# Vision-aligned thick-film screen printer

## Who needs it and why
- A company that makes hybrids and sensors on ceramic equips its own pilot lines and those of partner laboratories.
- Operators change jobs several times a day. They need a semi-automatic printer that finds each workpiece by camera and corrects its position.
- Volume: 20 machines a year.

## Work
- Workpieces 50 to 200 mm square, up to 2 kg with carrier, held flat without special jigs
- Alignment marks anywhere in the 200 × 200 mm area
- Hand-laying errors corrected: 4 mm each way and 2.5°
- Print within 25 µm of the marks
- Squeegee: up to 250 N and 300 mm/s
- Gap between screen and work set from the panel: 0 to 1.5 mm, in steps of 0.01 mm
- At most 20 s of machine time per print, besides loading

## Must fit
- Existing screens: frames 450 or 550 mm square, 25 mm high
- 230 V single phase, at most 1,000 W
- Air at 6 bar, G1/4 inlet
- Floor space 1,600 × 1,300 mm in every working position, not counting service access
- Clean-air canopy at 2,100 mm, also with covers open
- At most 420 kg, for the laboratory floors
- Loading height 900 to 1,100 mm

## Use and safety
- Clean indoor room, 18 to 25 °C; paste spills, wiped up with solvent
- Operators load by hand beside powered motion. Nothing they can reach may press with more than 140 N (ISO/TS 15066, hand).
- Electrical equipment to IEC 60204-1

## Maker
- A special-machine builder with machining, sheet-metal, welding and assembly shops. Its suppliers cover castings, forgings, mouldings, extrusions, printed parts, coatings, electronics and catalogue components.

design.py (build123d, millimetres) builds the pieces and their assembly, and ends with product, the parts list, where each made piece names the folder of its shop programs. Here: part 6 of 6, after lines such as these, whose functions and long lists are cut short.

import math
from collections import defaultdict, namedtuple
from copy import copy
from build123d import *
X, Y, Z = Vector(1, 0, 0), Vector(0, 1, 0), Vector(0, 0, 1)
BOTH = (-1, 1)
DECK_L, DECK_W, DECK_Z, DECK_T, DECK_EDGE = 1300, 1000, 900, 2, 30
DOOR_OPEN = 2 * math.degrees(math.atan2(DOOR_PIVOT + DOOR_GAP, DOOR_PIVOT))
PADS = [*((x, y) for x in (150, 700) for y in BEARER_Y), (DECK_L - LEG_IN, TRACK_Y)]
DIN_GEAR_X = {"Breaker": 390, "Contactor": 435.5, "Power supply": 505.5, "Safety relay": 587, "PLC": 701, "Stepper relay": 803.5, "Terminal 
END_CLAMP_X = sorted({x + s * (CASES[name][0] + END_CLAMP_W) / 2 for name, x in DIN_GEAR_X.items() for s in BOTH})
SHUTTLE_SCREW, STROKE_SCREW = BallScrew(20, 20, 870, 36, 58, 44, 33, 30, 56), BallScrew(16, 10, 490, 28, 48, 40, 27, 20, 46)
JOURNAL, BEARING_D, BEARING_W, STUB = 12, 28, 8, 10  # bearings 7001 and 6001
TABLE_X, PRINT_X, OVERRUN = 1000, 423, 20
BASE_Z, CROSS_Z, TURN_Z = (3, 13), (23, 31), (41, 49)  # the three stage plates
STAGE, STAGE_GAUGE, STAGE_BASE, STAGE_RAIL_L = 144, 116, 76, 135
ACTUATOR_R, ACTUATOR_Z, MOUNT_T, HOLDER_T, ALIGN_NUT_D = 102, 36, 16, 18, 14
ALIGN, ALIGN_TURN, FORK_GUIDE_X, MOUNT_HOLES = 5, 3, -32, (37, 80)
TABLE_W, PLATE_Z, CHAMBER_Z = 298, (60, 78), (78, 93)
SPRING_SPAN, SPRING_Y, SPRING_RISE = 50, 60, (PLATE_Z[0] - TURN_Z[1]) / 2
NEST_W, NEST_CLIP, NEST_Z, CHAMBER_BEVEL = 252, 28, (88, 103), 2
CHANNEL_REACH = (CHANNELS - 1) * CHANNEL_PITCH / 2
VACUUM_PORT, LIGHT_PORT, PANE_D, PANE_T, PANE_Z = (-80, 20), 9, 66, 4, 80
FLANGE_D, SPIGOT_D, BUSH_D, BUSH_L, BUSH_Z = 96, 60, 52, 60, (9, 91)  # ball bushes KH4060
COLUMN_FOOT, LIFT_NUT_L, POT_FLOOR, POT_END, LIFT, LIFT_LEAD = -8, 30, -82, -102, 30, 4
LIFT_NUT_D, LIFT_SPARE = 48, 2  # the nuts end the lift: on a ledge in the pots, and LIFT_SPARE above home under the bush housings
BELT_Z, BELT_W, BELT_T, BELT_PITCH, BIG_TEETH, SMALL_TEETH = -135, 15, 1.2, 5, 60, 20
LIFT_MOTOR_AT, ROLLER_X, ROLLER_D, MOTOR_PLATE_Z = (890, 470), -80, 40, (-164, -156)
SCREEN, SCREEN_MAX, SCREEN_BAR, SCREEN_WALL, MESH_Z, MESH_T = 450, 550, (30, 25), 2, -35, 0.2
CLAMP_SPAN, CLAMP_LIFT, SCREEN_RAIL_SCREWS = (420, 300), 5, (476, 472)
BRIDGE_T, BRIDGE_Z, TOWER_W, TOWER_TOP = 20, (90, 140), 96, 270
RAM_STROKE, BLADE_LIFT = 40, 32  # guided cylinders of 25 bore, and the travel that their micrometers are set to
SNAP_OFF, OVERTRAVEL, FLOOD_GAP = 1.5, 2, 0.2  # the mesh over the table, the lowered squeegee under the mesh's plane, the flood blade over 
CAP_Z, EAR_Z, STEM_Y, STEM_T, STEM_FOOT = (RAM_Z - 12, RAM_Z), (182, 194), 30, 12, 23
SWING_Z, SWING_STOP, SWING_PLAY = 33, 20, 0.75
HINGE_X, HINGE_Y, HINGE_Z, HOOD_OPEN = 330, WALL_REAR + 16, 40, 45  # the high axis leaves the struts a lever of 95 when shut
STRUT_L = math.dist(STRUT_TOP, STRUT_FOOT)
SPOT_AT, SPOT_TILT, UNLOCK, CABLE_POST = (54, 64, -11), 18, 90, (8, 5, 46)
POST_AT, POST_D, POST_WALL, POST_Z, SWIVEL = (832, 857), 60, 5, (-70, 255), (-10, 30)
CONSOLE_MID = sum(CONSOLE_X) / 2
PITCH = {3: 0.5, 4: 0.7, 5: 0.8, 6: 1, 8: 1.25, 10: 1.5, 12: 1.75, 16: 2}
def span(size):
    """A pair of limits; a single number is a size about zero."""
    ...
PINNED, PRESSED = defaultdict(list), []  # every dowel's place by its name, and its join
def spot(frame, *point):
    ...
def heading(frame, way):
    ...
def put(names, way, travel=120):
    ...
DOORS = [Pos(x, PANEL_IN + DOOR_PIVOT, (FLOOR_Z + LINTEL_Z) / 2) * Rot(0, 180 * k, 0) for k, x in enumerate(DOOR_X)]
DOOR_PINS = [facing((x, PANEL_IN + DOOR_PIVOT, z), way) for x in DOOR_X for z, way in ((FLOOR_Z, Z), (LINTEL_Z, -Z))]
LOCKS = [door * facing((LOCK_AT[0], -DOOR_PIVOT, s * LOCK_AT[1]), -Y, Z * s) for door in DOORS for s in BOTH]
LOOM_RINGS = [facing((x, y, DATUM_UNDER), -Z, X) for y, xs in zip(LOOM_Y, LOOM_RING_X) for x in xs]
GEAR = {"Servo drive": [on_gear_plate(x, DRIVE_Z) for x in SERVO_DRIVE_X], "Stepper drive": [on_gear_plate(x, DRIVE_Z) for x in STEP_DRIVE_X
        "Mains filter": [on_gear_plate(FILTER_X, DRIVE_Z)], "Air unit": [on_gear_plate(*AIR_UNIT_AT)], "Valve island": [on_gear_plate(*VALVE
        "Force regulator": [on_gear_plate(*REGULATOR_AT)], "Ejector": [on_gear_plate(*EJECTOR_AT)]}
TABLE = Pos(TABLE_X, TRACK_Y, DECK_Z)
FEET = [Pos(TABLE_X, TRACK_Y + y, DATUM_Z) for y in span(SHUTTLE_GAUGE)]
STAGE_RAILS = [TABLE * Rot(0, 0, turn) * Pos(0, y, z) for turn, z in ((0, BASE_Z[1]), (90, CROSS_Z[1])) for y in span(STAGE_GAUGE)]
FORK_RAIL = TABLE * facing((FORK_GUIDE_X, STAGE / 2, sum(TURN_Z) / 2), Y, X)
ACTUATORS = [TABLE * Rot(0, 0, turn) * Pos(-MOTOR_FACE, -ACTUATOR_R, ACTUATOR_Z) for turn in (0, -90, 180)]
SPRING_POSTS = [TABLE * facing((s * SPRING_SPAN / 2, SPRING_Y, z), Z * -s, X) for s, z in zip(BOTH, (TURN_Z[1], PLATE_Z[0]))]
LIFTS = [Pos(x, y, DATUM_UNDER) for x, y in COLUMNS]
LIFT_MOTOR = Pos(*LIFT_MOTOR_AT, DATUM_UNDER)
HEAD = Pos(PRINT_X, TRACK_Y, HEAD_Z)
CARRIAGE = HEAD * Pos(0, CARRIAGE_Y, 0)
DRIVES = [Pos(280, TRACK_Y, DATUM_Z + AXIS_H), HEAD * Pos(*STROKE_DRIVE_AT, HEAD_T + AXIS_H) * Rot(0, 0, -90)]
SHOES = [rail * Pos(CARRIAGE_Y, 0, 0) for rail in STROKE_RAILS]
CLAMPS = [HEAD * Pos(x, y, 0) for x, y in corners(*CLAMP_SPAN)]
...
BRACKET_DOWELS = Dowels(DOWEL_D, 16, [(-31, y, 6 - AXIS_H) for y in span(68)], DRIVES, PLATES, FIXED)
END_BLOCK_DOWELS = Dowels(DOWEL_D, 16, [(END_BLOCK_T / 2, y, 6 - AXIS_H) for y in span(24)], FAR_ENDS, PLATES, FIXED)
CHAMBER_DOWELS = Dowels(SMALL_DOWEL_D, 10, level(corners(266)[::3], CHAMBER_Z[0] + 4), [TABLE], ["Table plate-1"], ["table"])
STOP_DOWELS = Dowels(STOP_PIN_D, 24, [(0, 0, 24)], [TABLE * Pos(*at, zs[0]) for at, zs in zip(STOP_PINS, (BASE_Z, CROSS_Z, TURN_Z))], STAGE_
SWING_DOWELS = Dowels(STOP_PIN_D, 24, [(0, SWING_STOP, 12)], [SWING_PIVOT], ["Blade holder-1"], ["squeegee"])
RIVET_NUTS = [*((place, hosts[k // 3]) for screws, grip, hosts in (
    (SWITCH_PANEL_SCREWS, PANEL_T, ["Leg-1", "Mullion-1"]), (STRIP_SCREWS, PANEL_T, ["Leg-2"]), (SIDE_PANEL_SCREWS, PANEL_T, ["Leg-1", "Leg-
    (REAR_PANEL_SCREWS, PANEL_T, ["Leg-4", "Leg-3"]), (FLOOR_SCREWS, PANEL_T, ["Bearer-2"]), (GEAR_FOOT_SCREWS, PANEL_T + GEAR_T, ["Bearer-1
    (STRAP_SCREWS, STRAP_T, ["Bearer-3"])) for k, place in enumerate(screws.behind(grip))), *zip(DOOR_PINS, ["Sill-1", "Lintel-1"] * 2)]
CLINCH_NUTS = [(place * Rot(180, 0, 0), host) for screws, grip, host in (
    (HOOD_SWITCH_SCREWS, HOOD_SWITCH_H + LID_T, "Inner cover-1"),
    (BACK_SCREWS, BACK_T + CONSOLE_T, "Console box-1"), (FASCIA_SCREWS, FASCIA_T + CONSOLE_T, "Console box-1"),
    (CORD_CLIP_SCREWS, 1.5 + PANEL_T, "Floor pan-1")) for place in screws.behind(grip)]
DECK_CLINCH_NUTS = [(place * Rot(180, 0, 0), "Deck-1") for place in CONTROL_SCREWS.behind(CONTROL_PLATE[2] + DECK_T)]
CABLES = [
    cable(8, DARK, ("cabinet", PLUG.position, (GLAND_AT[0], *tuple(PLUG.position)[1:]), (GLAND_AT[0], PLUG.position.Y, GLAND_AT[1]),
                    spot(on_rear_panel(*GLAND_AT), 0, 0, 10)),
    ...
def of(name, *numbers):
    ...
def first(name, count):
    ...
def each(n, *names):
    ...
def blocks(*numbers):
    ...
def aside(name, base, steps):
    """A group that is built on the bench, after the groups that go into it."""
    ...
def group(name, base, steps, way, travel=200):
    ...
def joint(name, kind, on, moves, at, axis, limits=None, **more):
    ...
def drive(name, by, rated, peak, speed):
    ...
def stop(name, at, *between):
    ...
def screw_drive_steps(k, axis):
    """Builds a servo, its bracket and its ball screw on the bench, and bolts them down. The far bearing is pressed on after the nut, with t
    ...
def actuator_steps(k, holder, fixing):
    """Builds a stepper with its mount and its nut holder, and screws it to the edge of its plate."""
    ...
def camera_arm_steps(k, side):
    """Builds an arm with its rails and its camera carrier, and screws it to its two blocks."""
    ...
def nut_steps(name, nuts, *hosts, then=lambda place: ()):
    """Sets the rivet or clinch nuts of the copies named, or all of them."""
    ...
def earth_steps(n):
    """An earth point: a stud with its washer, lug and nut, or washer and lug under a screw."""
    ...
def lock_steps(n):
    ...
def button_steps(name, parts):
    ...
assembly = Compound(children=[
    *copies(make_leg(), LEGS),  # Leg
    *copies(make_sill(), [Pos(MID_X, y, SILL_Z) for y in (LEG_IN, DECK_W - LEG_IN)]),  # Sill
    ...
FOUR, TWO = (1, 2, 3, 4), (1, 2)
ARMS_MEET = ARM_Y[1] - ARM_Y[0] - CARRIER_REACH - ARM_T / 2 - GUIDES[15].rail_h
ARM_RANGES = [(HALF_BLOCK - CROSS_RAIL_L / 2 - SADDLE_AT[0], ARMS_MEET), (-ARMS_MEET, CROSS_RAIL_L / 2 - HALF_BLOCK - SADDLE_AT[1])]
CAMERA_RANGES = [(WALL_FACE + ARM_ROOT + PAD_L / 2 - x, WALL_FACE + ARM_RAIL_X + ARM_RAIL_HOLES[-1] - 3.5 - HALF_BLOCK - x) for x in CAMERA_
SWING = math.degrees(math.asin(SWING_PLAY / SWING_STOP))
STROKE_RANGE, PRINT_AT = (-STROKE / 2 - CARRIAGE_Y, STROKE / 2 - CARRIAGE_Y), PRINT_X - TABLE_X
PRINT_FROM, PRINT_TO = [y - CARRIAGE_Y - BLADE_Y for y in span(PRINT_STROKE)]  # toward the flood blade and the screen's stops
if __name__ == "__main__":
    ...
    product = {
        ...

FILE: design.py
        "joins": [
            *([f"{tube}-{n}", f"Leg-{leg}", "weld"] for tube in ("Sill", "Lintel") for n, legs in ((1, (1, 2)), (2, (3, 4))) for leg in legs),  # MIG fillets
            *([tube, f"Leg-{leg}", "weld"] for k, tube in enumerate(first("Cross tube", 4) + first("Top cross tube", 2)) for leg in ((1, 4), (2, 3))[k % 2]),
            *([f"Bearer-{n}", f"Cross tube-{m}", "weld"] for n in FOUR for m in ((1, 2), (3, 4))[n > 2]),
            ["Mullion-1", "Sill-1", "weld"], ["Mullion-1", "Lintel-1", "weld"],
            *([f"Foot plate-{n}", f"Leg-{n}", "weld"] for n in FOUR),
            *([f"Pad-{n}", tube, "weld"] for n, tube in enumerate([*of("Bearer", 3, 4, 3, 4), "Cross tube-4"], 1)),
            *([f"Screen bar-{n}", f"Screen bar-{n % 4 + 1}", "weld"] for n in FOUR),  # TIG
            *(["Mesh-1", f"Screen bar-{n}", "glue"] for n in FOUR),
            ["Front apron-1", "Table skirt-1", "weld"], ["Rear apron-1", "Table skirt-2", "weld"],  # spot welds
            *([f"Standoff-{n}", "Mounting plate-1", "press"] for n in FOUR),
            *([f"Clinch nut-{n}", host, "press"] for n, (_, host) in enumerate(CLINCH_NUTS, 1)),
            *([f"Deck clinch nut-{n}", "Deck-1", "press"] for n in FOUR),
            *([f"Rivet nut-{n}", host, "crimp"] for n, (_, host) in enumerate(RIVET_NUTS, 1)),  # upset behind the tube's wall
            *([f"Earth stud-{n}", host, "weld"] for n, host in enumerate(("Switch panel-1", "Mullion-1", "Door-1", "Door-2", "Rear panel-1",
                                                                           "Side panel-1", "Side panel-2"), 1)),  # shot on before coating
            *([part, f"Bush housing-{n}", "press"] for n in FOUR for part in (f"Ball bush-{n}", f"Ball bush-{n + 4}", f"Wiper-{n}")),
            ["End inner ring-1", "Shuttle screw-1", "press"], ["End inner ring-2", "Stroke screw-1", "press"],
            *([f"USB plug-{n}", f"Camera-{n}", "press"] for n in TWO),  # plugged in by hand and held by the socket's springs
            *([f"{name}-1", "DIN rail-1", "snap"] for name in DIN_GEAR_X),
            *([clamp, "DIN rail-1", "snap"] for clamp in first("End clamp", len(END_CLAMP_X))),
            ["Squeegee-1", "Blade jaw-1", "clamp"], ["Touch screen-1", "Panel PC-1", "glue"],
            ["Light pane-1", "Vacuum chamber-1", "glue"],  # bedded in silicone
            ["Nest plate-1", "Vacuum chamber-1", "glue"],  # epoxy, which also fills the gap round it
            ["Deck rib-1", "Deck-1", "glue"],  # structural acrylic; a weld would mark the brushed face
            *PRESSED,
            *([part, name.replace("lever", "switch") + "-1", "snap"] for name, part in CONTACTS.items()),
            *(join for n in TWO for join in ([*each(n, "Hinge bush", "Hinge base"), "press"], [*each(n, "Hood buffer", "Side rim"), "glue"],
                                            [*each(n, "Holder tie", "Cable holder"), "tie"])),
        ],
        "joints": [
            joint("shuttle", "slide", "cabinet", "shuttle", FEET[0].position, X, (PRINT_AT, OVERRUN)),
            joint("align x", "slide", "shuttle", "x stage", STAGE_RAILS[0].position, X, span(2 * ALIGN)),
            joint("align y", "slide", "x stage", "y stage", STAGE_RAILS[2].position, Y, span(2 * ALIGN)),
            joint("align turn", "hinge", "y stage", "table", spot(TABLE, 0, 0, TURN_Z[1] + 7.5), Z, span(2 * ALIGN_TURN)),
            joint("lift", "slide", "cabinet", "head", spot(LIFTS[0], 0, 0, BUSH_Z[1]), Z, (-LIFT, LIFT_SPARE)),
            joint("stroke", "slide", "head", "carriage", SHOES[0].position, Y, STROKE_RANGE),
            *(joint(name, "slide", "carriage", body, spot(ram, 0, RAM_Y, TOWER_TOP - 30), Z, (-BLADE_LIFT, 0)) for name, body, ram in zip(("squeegee", "flood"), RAM_BODIES, RAMS)),
            joint("squeegee swing", "hinge", "squeegee ram", "squeegee", spot(CARRIAGE, 0, -STEM_Y - STEM_T / 2, SWING_Z), Y, span(2 * SWING), holds_by="load"),
            *(joint(f"clamp {n}", "slide", "head", f"clamp {n}", at.position, Z, (0, CLAMP_LIFT)) for n, at in enumerate(CLAMPS, 1)),
            joint("screen", "slide", "head", "screen", spot(HEAD, 0, 0, MESH_Z), -Y, (0, SCREEN + 60), comes_out=True,
                  after={f"clamp {n}": CLAMP_LIFT for n in FOUR}, holds_by=["Clamp piston-3", "Screen bar-2"]),
            joint("hood", "hinge", "head", "hood", HINGES[0].position, -X, (0, HOOD_OPEN), holds_by=["Strut rod-1", "Strut tube-1"]),
            *(joint(f"strut pivot {n}", "hinge", "head", f"strut rod {n}", at.position, X) for n, at in enumerate(STRUTS, 1)),
            *(joint(f"strut {n}", "slide", f"strut rod {n}", f"strut tube {n}", spot(at, 0, 0, STRUT_L / 2), STRUT_WAY, (0, STRUT_STROKE)) for n, at in enumerate(STRUTS, 1)),
            # An arm's range ends at the other arm as it stands; with that one moved away it goes further
            *(joint(body, "slide", "head", body, BLOCKS_15[4 + k].position, Y, ARM_RANGES[k], after={f"{body} lock": UNLOCK},
                    holds_by=[f"Slot nut-{k + 1}", "Cross clamp rail-1"]) for k, body in enumerate(ARM_BODIES)),
            *(joint(body, "slide", ARM_BODIES[k], body, BLOCKS_15[8 + k].position, X, CAMERA_RANGES[k], after={f"{body} lock": UNLOCK},
                    holds_by=[f"Slot nut-{k + 3}", f"Arm clamp rail-{k + 1}"]) for k, body in enumerate(CARRIER_BODIES)),
            # A quarter turn frees a clamp; turned on, its lever screws right out
            *(joint(f"{body} lock", "screw", body, f"{body} lock", at.position, heading(at, Z), (0, UNLOCK), pitch=PITCH[5]) for body, at in zip(ARM_BODIES + CARRIER_BODIES, LEVERS)),
            joint("console", "hinge", "cabinet", "console", CONSOLE.position, Z, SWIVEL, holds_by=["Brake pad-1", "Post-1"]),
            *(joint(name, "hinge", "cabinet", name, DOORS[k].position, Z * BOTH[k], (0, DOOR_OPEN), after={lock: UNLOCK for lock in LOCK_BODIES[2 * k:2 * k + 2]})
              for k, name in enumerate(DOOR_BODIES)),
            *(joint(name, "hinge", DOOR_BODIES[k // 2], name, spot(LOCKS[k], 0, 0, -10), Y, (0, UNLOCK), holds_by=each(k + 1, "Lock spindle", "Lock body"))
              for k, name in enumerate(LOCK_BODIES)),
            *(joint(body, "hinge", on, body, at.position, heading(at, X)) for body, on, at in zip(SPUN, FIXED, DRIVES)),
            joint("fork", "slide", "y stage", "fork", FORK_RAIL.position, -X),
            *(joint(f"align screw {k + 1}", "hinge", STEPPER_ON[k], f"align screw {k + 1}", at.position, heading(at, X)) for k, at in enumerate(ACTUATORS)),
            *(joint(body, "hinge", "cabinet", body, spot(at, 0, 0, POT_END + BEARING_W), Z) for body, at in zip(LIFT_SCREW_BODIES, LIFTS)),
            joint("lift motor", "hinge", "cabinet", "lift motor", spot(LIFT_MOTOR, 0, 0, MOTOR_PLATE_Z[0]), Z),
            joint("tension roller", "hinge", "cabinet", "tension roller", spot(LIFT_MOTOR, ROLLER_X, 0, BELT_Z), Z),
        ],
        "stops": [
            stop("hood", 0, "Hood buffer-1", "Left wall-1"), stop("hood", HOOD_OPEN, "Strut rod-1", "Strut tube-1"),
            *(stop(f"strut {n}", STRUT_STROKE, *each(n, "Strut rod", "Strut tube")) for n in TWO),
            stop("screen", 0, "Screen bar-3", SCREEN_STOP_SCREWS.sets[0][0]),
            stop("squeegee", -BLADE_LIFT, "Micrometer-1", "Bridge-1"), stop("flood", -BLADE_LIFT, "Micrometer-2", "Bridge-1"),
            stop("lift", -LIFT, "Lift nut-1", "Lift pot-1"), stop("lift", LIFT_SPARE, "Lift nut-1", "Bush housing-1"),
            *(stop("squeegee swing", s * SWING, SWING_DOWELS.sets[0][0], "Squeegee stem-1") for s in BOTH),
            stop("front arm", ARM_RANGES[0][0], "Block seal-10", "End stop-1"), stop("front arm", ARMS_MEET, "Front carrier-1", "Arm rail-2"),
            stop("rear arm", ARM_RANGES[1][1], "Block seal-11", "End stop-2"), stop("rear arm", -ARMS_MEET, "Rear carrier-1", "Arm rail-1"),
            *(s for k, (body, side) in enumerate(zip(CARRIER_BODIES, ("Front", "Rear"))) for s in (
                stop(body, CAMERA_RANGES[k][0], f"Clamp pad-{k + 1}", f"{side} arm saddle-1"),
                stop(body, CAMERA_RANGES[k][1], f"Block seal-{17 + 2 * k}", ARM_STOP_SCREWS.sets[k][0]))),
            *(stop("console", at, "Post-1", SWIVEL_STOP_SCREWS.sets[0][0]) for at in SWIVEL),
            stop("left door", 0, "Door-1", "Door catch-1"), stop("left door", DOOR_OPEN, "Door-1", "Switch panel-1"),
            stop("right door", 0, "Door-2", "Door catch-1"), stop("right door", DOOR_OPEN, "Door-2", "Corner strip-1"),
        ],
        "loops": [
            {"type": "slot", "between": ["fork", "table"], "at": spot(TABLE, 0, ACTUATOR_R, PLATE_Z[0] - 5), "axis": Z, "along": Y},
            *({"between": [f"strut tube {n}", "hood"], "at": spot(at, 0, 0, STRUT_L), "axis": X} for n, at in enumerate(STRUTS, 1)),
        ],
        "couples": [
            *({"follows": spun, "drive": axis, "ratio": ratio, "between": pair, "unit": True} for spun, axis, ratio, pair in (
                ("shuttle screw", "shuttle", -360 / SHUTTLE_SCREW.lead, each(1, "Shuttle screw", "Shuttle nut")),
                ("stroke screw", "stroke", 360 / STROKE_SCREW.lead, each(1, "Stroke screw", "Stroke nut")),
                ("align screw 1", "align x", 360, each(1, "Align screw", "Align nut")),
                ("align screw 2", "align y", 360, each(2, "Align screw", "Align nut")),
                ("align screw 3", "fork", -360, each(3, "Align screw", "Align nut")),
                ("lift screw 1", "lift", -360 / LIFT_LEAD, each(1, "Lift screw", "Lift nut")))),
            {"follows": "lift motor", "drive": "lift screw 1", "between": ["Motor pulley-1", "Lift pulley-1"], "belt": "Lift belt-1"},
            *({"follows": f"lift screw {n}", "drive": "lift screw 1", "between": [f"Lift pulley-{n}", "Lift pulley-1"], "belt": "Lift belt-1"} for n in (2, 3, 4)),
            {"follows": "tension roller", "drive": "lift screw 1", "between": ["Tension roller-1", "Lift pulley-1"], "belt": "Lift belt-1", "crossed": True},  # it runs on the belt's back
        ],
        "springs": [{"copy": "Turn spring-1", "from": ["y stage", spot(SPRING_POSTS[0], 0, 0, SPRING_RISE)], "to": ["table", spot(SPRING_POSTS[1], 0, 0, SPRING_RISE)]}],
        "drives": [
            drive("shuttle", each(1, "Servo motor", "Servo shaft"), 360, 1070, 500),
            drive("align x", each(1, "Align stepper", "Align screw"), 300, 600, 5),
            drive("align y", each(2, "Align stepper", "Align screw"), 300, 600, 5),
            drive("align turn", each(3, "Align stepper", "Align screw"), 30, 60, 2),
            drive("lift", each(1, "Lift stepper", "Lift stepper shaft"), 2400, 4500, 10),
            drive("stroke", each(2, "Servo motor", "Servo shaft"), 710, 2100, 350),
            drive("squeegee", each(1, "Blade cylinder", "Blade ram"), 250, 295, 50),
            drive("flood", each(2, "Blade cylinder", "Blade ram"), 70, 70, 50),  # at 1.5 bar, which spares the micrometer
            *(drive(f"clamp {n}", each(n, "Clamp cylinder", "Clamp piston"), 280, 280, 50) for n in FOUR),
        ],
        "tools": [{"on": "Nest plate-1", "at": spot(TABLE, 0, 0, NEST_Z[1]), "payload_kg": 2}],
        "carries": [{"on": ["Nest plate-1"], "newtons": 270}, {"on": ["Blade holder-1"], "newtons": 250, "way": Z}],
        # 230 V 10 A: plug, cord, terminal row, main switch, breaker, filter; on to the power supply, and through the contactor to both servo drives.
        # 24 V 20 A from the power supply, in 2.5 mm2, to the terminal row, where each outlet has its fuse: PLC, safety relay, PC, fan and dimmer (4 A in all);
        #   and, each by its own path of the stepper relay, stepper drives 1 to 3 (fuse 2 A) and drive 4 (fuse 5 A). 5 V 1 A from the PC: cameras and USB port.
        # Earth: the cord ends on the terminal row's earth bar, on the fixed mounting plate. One lead each, with slack, goes from there to the frame,
        #   switch panel, both doors, both side panels, rear panel, datum plate (which carries the deck) and head.
        # Shuttle and stroke servos (8.4 A peak): servo drives 1 and 2, a motor lead of 4 x 1 mm2 and an encoder lead each; both run level and need no holding brake.
        # X, Y and turn steppers (set to 0.4 A, which limits their thrust): stepper drives 1 to 3, by the energy chain. Lift stepper (4.2 A): drive 4; its screws lock themselves.
        # Nine home and limit sensors, jog, vacuum selector, signal lamp, valves, regulator, vacuum switch: one lead each to the PLC. Three lamps: the dimmer board.
        # Stop button, hood switch, start and reset: the safety relay. Its outputs are each servo drive's safe stop, the two paths of the stepper relay,
        #   the contactor and the dump valve, with feedback. At a stop the drives first brake (the shuttle in 0.17 s and 42 mm), and then all outputs drop.
        # The open shuttle runs under a safe torque limit of 0.4 N m (126 N), and backs off when it meets it. Shuttle and lift move only while start is held;
        #   stroke, alignment, air and vacuum stay on when it is let go.
        # Air, 6 bar: inlet, air unit, valve island; on to the ejector, by the force regulator to the squeegee, at 1.5 bar to the flood blade, and to the screen clamps.
        #   Clamps and both blades are fed through pilot check plates: when the air is dumped, the clamps stay shut and the blades stay up.
        "cables": CABLES,
        "order": [
            {"put": ["Leg-1"]}, put(["Sill-1", "Lintel-1"], X), put("Leg-2", X), put("Mullion-1", -Y), put(first("Cross tube", 4) + first("Top cross tube", 2), Y),
            put(of("Bearer", 1, 3), Y, 800), put(of("Bearer", 2, 4), Y, 350), put(of("Leg", 3, 4), Y), put(["Sill-2", "Lintel-2"], Y),
            put(first("Pad", 4), Z, 150), put("Pad-5", X), put(first("Foot plate", 4), -Z, 30), *earth_steps(2), *nut_steps("Rivet nut", RIVET_NUTS),
            *(s for n in FOUR for s in group(f"foot {n}", f"Levelling foot-{n}", [put(f"Foot nut-{n}", Z, 70)], -Z, 50)),
            *aside("floor", "Floor pan-1", [*nut_steps("Clinch nut", CLINCH_NUTS, "Floor pan-1"), put("Cord clip-1", Z), *CORD_CLIP_SCREWS.steps()]),
            {"put": ["@floor"], "path": [Z * 6, X * -DECK_L]}, *FLOOR_SCREWS.steps(),
            *group("control gear", "Mounting plate-1", [
                put(first("Standoff", 4), Y, 50), put(first("Edge trim", 2), -Y, 20),
                put("DIN rail-1", -Y), *DIN_SCREWS.steps(), *(put(f"{name}-1", -Y, 150) for name in DIN_GEAR_X),
                put(first("End clamp", len(END_CLAMP_X)), -Y, 150),
                *(s for name, places in GEAR.items() for s in (put(first(name, len(places)), -Y, 200), *GEAR_SCREWS[name].steps())),
                put("Dimmer board-1", -Y, 200), *DIMMER_SCREWS.steps()], -Y, 300),
            *GEAR_FOOT_SCREWS.steps(), put(of("Gear strap", 2, 3), Z, 200), *STRAP_SCREWS.steps(1, 2), *GEAR_TOP_SCREWS.steps(1, 2),
            *group("datum plate", "Datum plate-1", [
                *JACK_SCREWS.steps(clear=20), *SHUTTLE_DOWELS.steps(), *BRACKET_DOWELS.steps(0), *END_BLOCK_DOWELS.steps(0)], -X, DECK_L),
            put(first("Datum washer", len(PADS)), Z, 30), *DATUM_SCREWS.steps(), *earth_steps(8), put(first("Hanger", 4), -Z), *HANGER_TOP_SCREWS.steps(),
            put(first("Loom ring", len(LOOM_RINGS)), -Z), *LOOM_RING_SCREWS.steps(clear=110), put("Chain tray-1", Z), *TRAY_SCREWS.steps(),

            put(first("Shuttle rail", 2), Z), *SHUTTLE_RAIL_SCREWS.steps(), put(of("Shuttle block", 1, 3), X, 240), put(of("Shuttle block", 2, 4), X, 120),
            *screw_drive_steps(0, "Shuttle"),
            put(first("Deck post", 3), Z), *DECK_POST_SCREWS.steps(clear=100),
            *group("lift sensors", "Sensor post-1", [put(of("Sensor", 3, 9), Y), *SENSOR_SCREWS.steps(2, 8)], Z), *LIFT_POST_SCREWS.steps(),
            put(first("Sensor", 2), Z), *SENSOR_SCREWS.steps(0, 1), put(first("Buffer block", 4), Z), *BUFFER_SCREWS.steps(0, 1, 2, 3),
            put(of("Buffer", 1, 3), X, 15), put(of("Buffer", 2, 4), -X, 15),
            put(first("Saddle foot", 2), Z), put("Saddle-1", Z), *FOOT_SCREWS.steps(), *NUT_BLOCK_SCREWS[0].steps(), put(first("Upright", 2), Z), *UPRIGHT_SCREWS.steps(),
            put("Sensor flag-1", -Y, 40), *FLAG_SCREWS.steps(0),
            *group("cable guide", "Cable guide-1", [put("Chain post-1", -Z), put("Loop clamp-1", -Z), *LOOP_CLAMP_SCREWS[0].steps()], Z), *GUIDE_SCREWS.steps(),
            put("Loop clamp-2", Z), *LOOP_CLAMP_SCREWS[1].steps(),

            *(s for n in FOUR for s in group(f"column guide {n}", f"Bush housing-{n}", [
                put(part, Z, 170) for part in (f"Ball bush-{n}", f"Bush spacer-{n}", f"Ball bush-{n + 4}", f"Wiper-{n}")], Z)),
            put(first("Column", 4), Z, 200), put(first("Lift nut", 4), -Z), *LIFT_NUT_SCREWS.steps(),
            *(s for n in FOUR for s in group(f"jack {n}", f"Lift pot-{n}", [
                *(put(each(b, "Thrust inner ring", "Thrust outer ring"), -Z, 40) for b in (2 * n + 4, 2 * n + 3)),
                put(f"Bearing cap-{n + 2}", -Z, 20), *CAP_SCREWS.steps(n + 1), put(f"Lift screw-{n}", Z, 170), put(f"Lock nut-{n + 2}", -Z, 60)], -Z)),
            *POT_SCREWS.steps(clear=145), put(first("Lift pulley", 4), -Z, 50), *PULLEY_SCREWS.steps(),
            *group("lift drive", "Lift motor plate-1", [
                put(each(1, "Lift stepper", "Lift stepper shaft"), -Z, 60), *LIFT_MOTOR_SCREWS.steps(), put("Motor pulley-1", Z, 50), *PINION_SCREWS.steps(),
                put(each(1, "Roller stud", "Tension roller"), Z, 60), put("Roller nut-1", -Z, 30)], -Z),
            *HANGER_FOOT_SCREWS.steps(), {"put": ["Lift belt-1"], "in_place": "wound"},  # endless: hung between the hangers before the motor plate goes up
            put("Gear strap-1", -X, 70), *STRAP_SCREWS.steps(0), *GEAR_TOP_SCREWS.steps(0),
            put("Post socket-1", Z, 200), *SOCKET_SCREWS.steps(),

            *group("deck", "Deck-1", [
                *nut_steps("Deck clinch nut", DECK_CLINCH_NUTS), put("Deck rib-1", -Z),
                put("Control plate-1", Z), *CONTROL_SCREWS.steps(), *button_steps("Selector", each(1, "Selector", "Selector knob")),
                *button_steps("Jog lever", each(1, "Jog switch", "Jog lever")), *button_steps("Start button", each(1, "Start button", "Start cap")),
                put("Duct grommet-1", Z, 20)], Z, 250),
            *DECK_SCREWS.steps(), put("Post flange-1", Z), *POST_FLANGE_SCREWS.steps(),

            *group("stage", "Stage base-1", [
                put("Sensor-6", Z), *SENSOR_SCREWS.steps(5), *STAGE_DOWELS.steps(0), *STOP_DOWELS.steps(0),
                put(of("Stage rail", 1, 2), Z), *STAGE_RAIL_SCREWS.steps(0, 1), put(of("Stage block", 1, 2, 3, 4), X, STAGE),
                *group("x plate", "X plate-1", [put("Stage flag-1", -Z), *STAGE_FLAG_SCREWS.steps(0), *STAGE_DOWELS.steps(1), *STOP_DOWELS.steps(1)], Z),
                *STAGE_BLOCK_SCREWS.steps(0, 1), put("Sensor-7", Z), *SENSOR_SCREWS.steps(6),
                *actuator_steps(0, "X nut holder-1", MOUNT_SCREWS.steps(0) + X_HOLDER_SCREWS.steps()),
                put(of("Stage rail", 3, 4), Z), *STAGE_RAIL_SCREWS.steps(2, 3), put(of("Stage block", 5, 6, 7, 8), Y, STAGE),
                *group("y plate", "Y plate-1", [put("Stage flag-2", -Z), *STAGE_FLAG_SCREWS.steps(1), put("Spring post-1", Z, 20), *STOP_DOWELS.steps(2)], Z),
                *STAGE_BLOCK_SCREWS.steps(2, 3), put("Sensor-8", Z), *SENSOR_SCREWS.steps(7),
                *actuator_steps(1, "Y nut holder-1", MOUNT_SCREWS.steps(1) + Y_HOLDER_SCREWS.steps()),
                put("Fork rail-1", Y), *FORK_RAIL_SCREWS.steps(), put("Stage block-9", X, 60),
                *actuator_steps(2, "Fork-1", TURN_MOUNT_SCREWS.steps() + FORK_SCREWS.steps()),
                put(each(1, "Ring bearing outer", "Ring bearing inner"), Z), *OUTER_RING_SCREWS.steps()], Z),
            *STAGE_SCREWS.steps(),
            *(s for n, side in enumerate(("Front", "Rear"), 1) for s in aside(f"skirt {n}", f"Table skirt-{n}", [put(f"{side} apron-1", -Z, 40)])),
            *group("table plate", "Table plate-1", [
                put(["Cam follower-1", "Spring post-2"], -Z, 20), put("Follower nut-1", Z, 30), put("Stage flag-3", -Z), *STAGE_FLAG_SCREWS.steps(2), *CHAMBER_DOWELS.steps(),
                put("@skirt 1", -Z), put("@skirt 2", -Z), *SKIRT_SCREWS.steps(), put("End bar-1", -Z), *END_BAR_SCREWS.steps(),
                put("End skirt-1", X), *END_SKIRT_SCREWS.steps(), put(first("Cover block", 2), -X), *COVER_BLOCK_SCREWS.steps()], Z),
            *INNER_RING_SCREWS.steps(), put("Backlight board-1", Z), *LIGHT_SCREWS.steps(),
            {"put": ["Turn spring-1"], "in_place": "threaded"},  # drawn over its posts with a hook, through the gap under the table
            *group("vacuum table", "Vacuum chamber-1", [put(["Vacuum elbow-1", "Light pane-1"], -Z, 20), put("Nest plate-1", Z)], Z),
            *CHAMBER_SCREWS.steps(), put("Table cover-1", Z), *TABLE_COVER_SCREWS.steps(),

            *aside("squeegee", "Blade holder-1", [put("Thread insert-1", -Y, 30), *SWING_DOWELS.steps(), put("Squeegee-1", Y), put("Blade jaw-1", Y), *JAW_SCREWS.steps()]),
            *aside("valves", "Valve cover-1", [put("Blade valves-1", -Y), *BLADE_VALVE_SCREWS.steps()]),

            *aside("print tower", "Bridge-1", [
                put("Tube clamp-1", -Z), *TUBE_CLAMP_SCREWS[0].steps(),
                put("Tower-1", Z), *TOWER_SCREWS.steps(), *(put(each(n, "Blade cylinder", "Blade ram"), way) for n, way in ((1, -Y), (2, Y))), *RAM_SCREWS.steps(),
                put("Ram cap-1", -Y), put("Ram cap-2", Y), *RAM_CAP_SCREWS.steps(), put(first("Micrometer", 2), Z), *MICROMETER_SCREWS.steps(), put("Stem pad-1", -Y),
                *group("squeegee stem", "Squeegee stem-1", [put("Stem rail-1", Y), *STEM_RAIL_SCREWS.steps(), put("Stage block-10", -Z, 60)], -Y),
                *STEM_BLOCK_SCREWS.steps(), *STEM_SCREWS.steps(0), put("Flood stem-1", Y), *STEM_SCREWS.steps(1),
                put("Flood blade-1", -Z), put("Flood bar-1", -Z), put(first("Flood knob", 2), Y, 40),
                {"put": ["@squeegee"], "path": [Y * 15, Z * -80]}, put("Squeegee knob-1", -Y, 40), put("Gauge-1", Z, 20),
                put("@valves", Y), *VALVE_COVER_SCREWS[0].steps(), *VALVE_COVER_SCREWS[1].steps()]),
            *group("head", "Head plate-1", [
                *STROKE_DOWELS.steps(), *BRACKET_DOWELS.steps(1), *END_BLOCK_DOWELS.steps(1),
                put(each(1, "Left screen rail", "Right screen rail"), -Z), *LEDGE_SCREWS.steps(), *SCREEN_STOP_SCREWS.steps(), put(first("Window filler", 2), -Z), *FILLER_SCREWS.steps(),
                *earth_steps(9), put("Tube spacer-1", Z), put("Tube clamp-2", Z), *TUBE_CLAMP_SCREWS[1].steps(),
                *(put(each(n, "Clamp cylinder", "Clamp piston"), Z) for n in FOUR), *CLAMP_SCREWS.steps(),
                put(first("Stroke rail", 2), Z), *STROKE_RAIL_SCREWS.steps(), *(put(blocks(n), Y, 220) for n in FOUR),
                put(of("Sensor", 4, 5), Z), *SENSOR_SCREWS.steps(3, 4), *screw_drive_steps(1, "Stroke"),
                put(of("Buffer block", 5, 6), Z), *BUFFER_SCREWS.steps(4, 5), put(of("Buffer", 5, 6), -Y, 20),
                *group("left shoe", "Shoe-1", [put("Sensor flag-2", X), *FLAG_SCREWS.steps(1)], Z), put("Shoe-2", Z), *SHOE_SCREWS.steps(),
                put("@print tower", Z), *CHEEK_SCREWS.steps(), *BRIDGE_SCREWS.steps(), *NUT_BLOCK_SCREWS[1].steps(),
                put(["Left wall-1", "Right wall-1"], Z, 300), *WALL_SCREWS.steps(),
                put("Front wall-1", -Y), *FRONT_WALL_SCREWS.steps(), put("Rear wall-1", Y), *REAR_WALL_SCREWS.steps(),
                put(first("Stop rod", 2), Z), *STOP_ROD_SCREWS.steps(), put(of("Buffer", 7, 8), Y, 20), put(first("Pillar", 4), Z, 150), *PILLAR_SCREWS.steps(),
                put("Cable duct-1", -Z), *DUCT_SCREWS.steps()], Z, 300),
            *COLUMN_SCREWS.steps(), {"put": ["Duct collar-1"], "path": [Z * -22, Y * 150]}, *DUCT_COLLAR_SCREWS.steps(),
            *group("inner cover", "Inner cover-1", [*nut_steps("Clinch nut", CLINCH_NUTS, "Inner cover-1"), put("Switch grommet-1", Z, 20)], Z),
            *LID_SCREWS.steps(), put("Hood switch-1", Z), *HOOD_SWITCH_SCREWS.steps(),
            put(first("Strut lug", 2), Z), *STRUT_FOOT_SCREWS.steps(),

            put(first("Cross rail", 2), X), *CROSS_RAIL_SCREWS.steps(), *(put(blocks(n), Y, 420) for n in (5, 6, 7, 8)),
            put("Cross clamp rail-1", X), *CROSS_CLAMP_SCREWS.steps(), put("Slot nut-1", -Y, 260), put("Slot nut-2", Y, 450), put(first("End stop", 2), X), *END_STOP_SCREWS.steps(),
            *group("rim", "Front rim-1", [
                put("Hood handle-1", -Y), *HOOD_HANDLE_SCREWS.steps(clear=40), put("Hood key-1", Y), *HOOD_KEY_SCREWS.steps(),
                put(first("Side rim", 2), Y), *RIM_FRONT_SCREWS.steps(), put("Rear rim-1", Y), *RIM_REAR_SCREWS.steps(), put(first("Hood buffer", 2), -Z),
                put(first("Strut spacer", 2), Z), put(first("Strut bracket", 2), Z), *STRUT_TOP_SCREWS[0].steps(), *STRUT_TOP_SCREWS[1].steps(),
                put(first("Hinge leaf", 2), Y), *HINGE_LEAF_SCREWS.steps()], Z, 260),
            *(s for n in TWO for s in group(f"hinge {n}", f"Hinge base-{n}", [put(f"Hinge bush-{n}", X, 20)], Y)), *HINGE_FIXED_SCREWS.steps(),
            *(s for n, way in ((1, X), (2, -X)) for s in (put(each(n, "Strut rod", "Strut tube"), Z, 200), put(of("Shoulder screw", n + 4, n + 6, n + 8), way, 40))),
            *group("canopy", "Hood-1", [put(f"Hood grommet-{n}", heading(at, Z), 15) for n, at in enumerate(HOOD_MOUNTS, 1)], Z),
            *(put(f"Hood sleeve-{n}", heading(at, Z), 15) for n, at in enumerate(HOOD_MOUNTS, 1)), *(s for screws in HOOD_SCREWS for s in screws.steps()),
            *camera_arm_steps(0, "Front"), *camera_arm_steps(1, "Rear"),

            put("Post-1", Z, 400), *SWIVEL_STOP_SCREWS.steps(), put("Brake pad-1", Y, 30), *FRICTION_SCREWS.steps(),
            *aside("console front", "Console box-1", [
                *nut_steps("Clinch nut", CLINCH_NUTS, "Console box-1", then=lambda place: (X * (POST_AT[0] + CONSOLE_MID - place.position.X), Y * 150)),
                *button_steps("Beacon", "Beacon-1"), put("Console handle-1", X), *GRIP_SCREWS.steps(clear=30), put("USB port-1", -Z), *USB_SCREWS.steps(),
                put(each(1, "Panel PC", "Touch screen"), -Y), *PC_SCREWS.steps(clear=120), put("Fascia-1", -Y), *FASCIA_SCREWS.steps(), put("Stop disc-1", -Y),
                *button_steps("Stop button", "Stop button-1")]),
            *group("console", "Console arm-1", [
                put("Console arm lid-1", Z), *ARM_LID_SCREWS.steps(), put("Console back-1", -Y), *CONSOLE_ARM_SCREWS.steps(), put("Console grommet-1", Y, 20),
                put("@console front", -Y), *BACK_SCREWS.steps()], Z, 400),
            *POST_PIN_SCREWS.steps(), *POST_SCREWS.steps(),

            put("Corner strip-1", -Y), *STRIP_SCREWS.steps(),
            *group("switch panel", "Switch panel-1", [
                *button_steps("Isolator", each(1, "Isolator", "Isolator knob")), *button_steps("Reset button", each(1, "Reset button", "Reset cap")),
                *earth_steps(1)], -Y),
            *SWITCH_PANEL_SCREWS.steps(), put("Door catch-1", -Y), *CATCH_SCREWS.steps(),
            put(first("Door spacer", 2), -Y),
            *(s for n in TWO for s in group(f"door {n}", f"Door-{n}", [
                *earth_steps(n + 2), put(f"Bow handle-{n}", -Y), *DOOR_HANDLE_SCREWS.steps(n - 1), *lock_steps(2 * n - 1), *lock_steps(2 * n)], -Y)),
            *(put(f"Shoulder screw-{n}", heading(pin, Z), 300) for n, pin in enumerate(DOOR_PINS, 1)),
            *({"put": [f"Lock cam-{n}"], "path": [Y * 4, heading(at, X) * -70]} for n, at in enumerate(LOCKS, 1)), *CAM_SCREWS.steps(),
            *group("rear panel", "Rear panel-1", [
                *earth_steps(5), put("Fan-1", -Y), *FAN_SCREWS.steps(), put(["Cable gland-1", "Air inlet-1"], Y), put(first("Gland nut", 2), -Y)], Y), *REAR_PANEL_SCREWS.steps(),
            *group("left side", "Side panel-1", earth_steps(6), -X), *group("right side", "Side panel-2", earth_steps(7), X), *SIDE_PANEL_SCREWS.steps(),
            put("Mains plug-1", Y), *group("screen", "Screen bar-1", [put(of("Screen bar", 2, 4), Z), put("Screen bar-3", Z), put("Mesh-1", -Z)], -Y, 600),
        ],
        "show": [
            {"move": {f"{body} lock": UNLOCK for body in ARM_BODIES + CARRIER_BODIES}, "seconds": 0.3},
            {"move": {"front camera": 30, "rear camera": 90, "front arm": -40, "rear arm": 70}, "seconds": 0.6},
            {"move": {**{f"{body} lock": 0 for body in ARM_BODIES + CARRIER_BODIES}, "align x": 4, "align y": -4, "align turn": 2.5}, "light": True, "seconds": 0.6},
            {"move": {"shuttle": PRINT_AT, "stroke": PRINT_FROM}, "seconds": 1.2},
            {"move": {"lift": SNAP_OFF - LIFT, "squeegee": OVERTRAVEL - BLADE_LIFT}, "seconds": 0.6},
            {"move": {"stroke": PRINT_TO}, "seconds": 1, "steady": True},
            {"move": {"lift": 0, "squeegee": 0, "flood": -BLADE_LIFT}, "seconds": 0.6},
            {"move": {"shuttle": 0, "stroke": STROKE_RANGE[0], "align x": 0, "align y": 0, "align turn": 0}, "seconds": 1.2},
            {"move": {"flood": 0, "hood": HOOD_OPEN}, "seconds": 0.9},
        ],
        "spec": {"grams": 350000, "size": [None, None, 1550], "volts": 230, "watts": 1000, "mates": [["Air inlet-1", "G1/4"], ["Stepper mount-1", "NEMA 17"]],
                 "flows": [{"of": "air", "bar": 0.8, "in": spot(TABLE, CHANNEL_REACH, CHANNEL_REACH, NEST_Z[0] - 1), "out": spot(TABLE, *VACUUM_PORT, CHAMBER_Z[0] - 5), "bore": 1.5}]},
    }
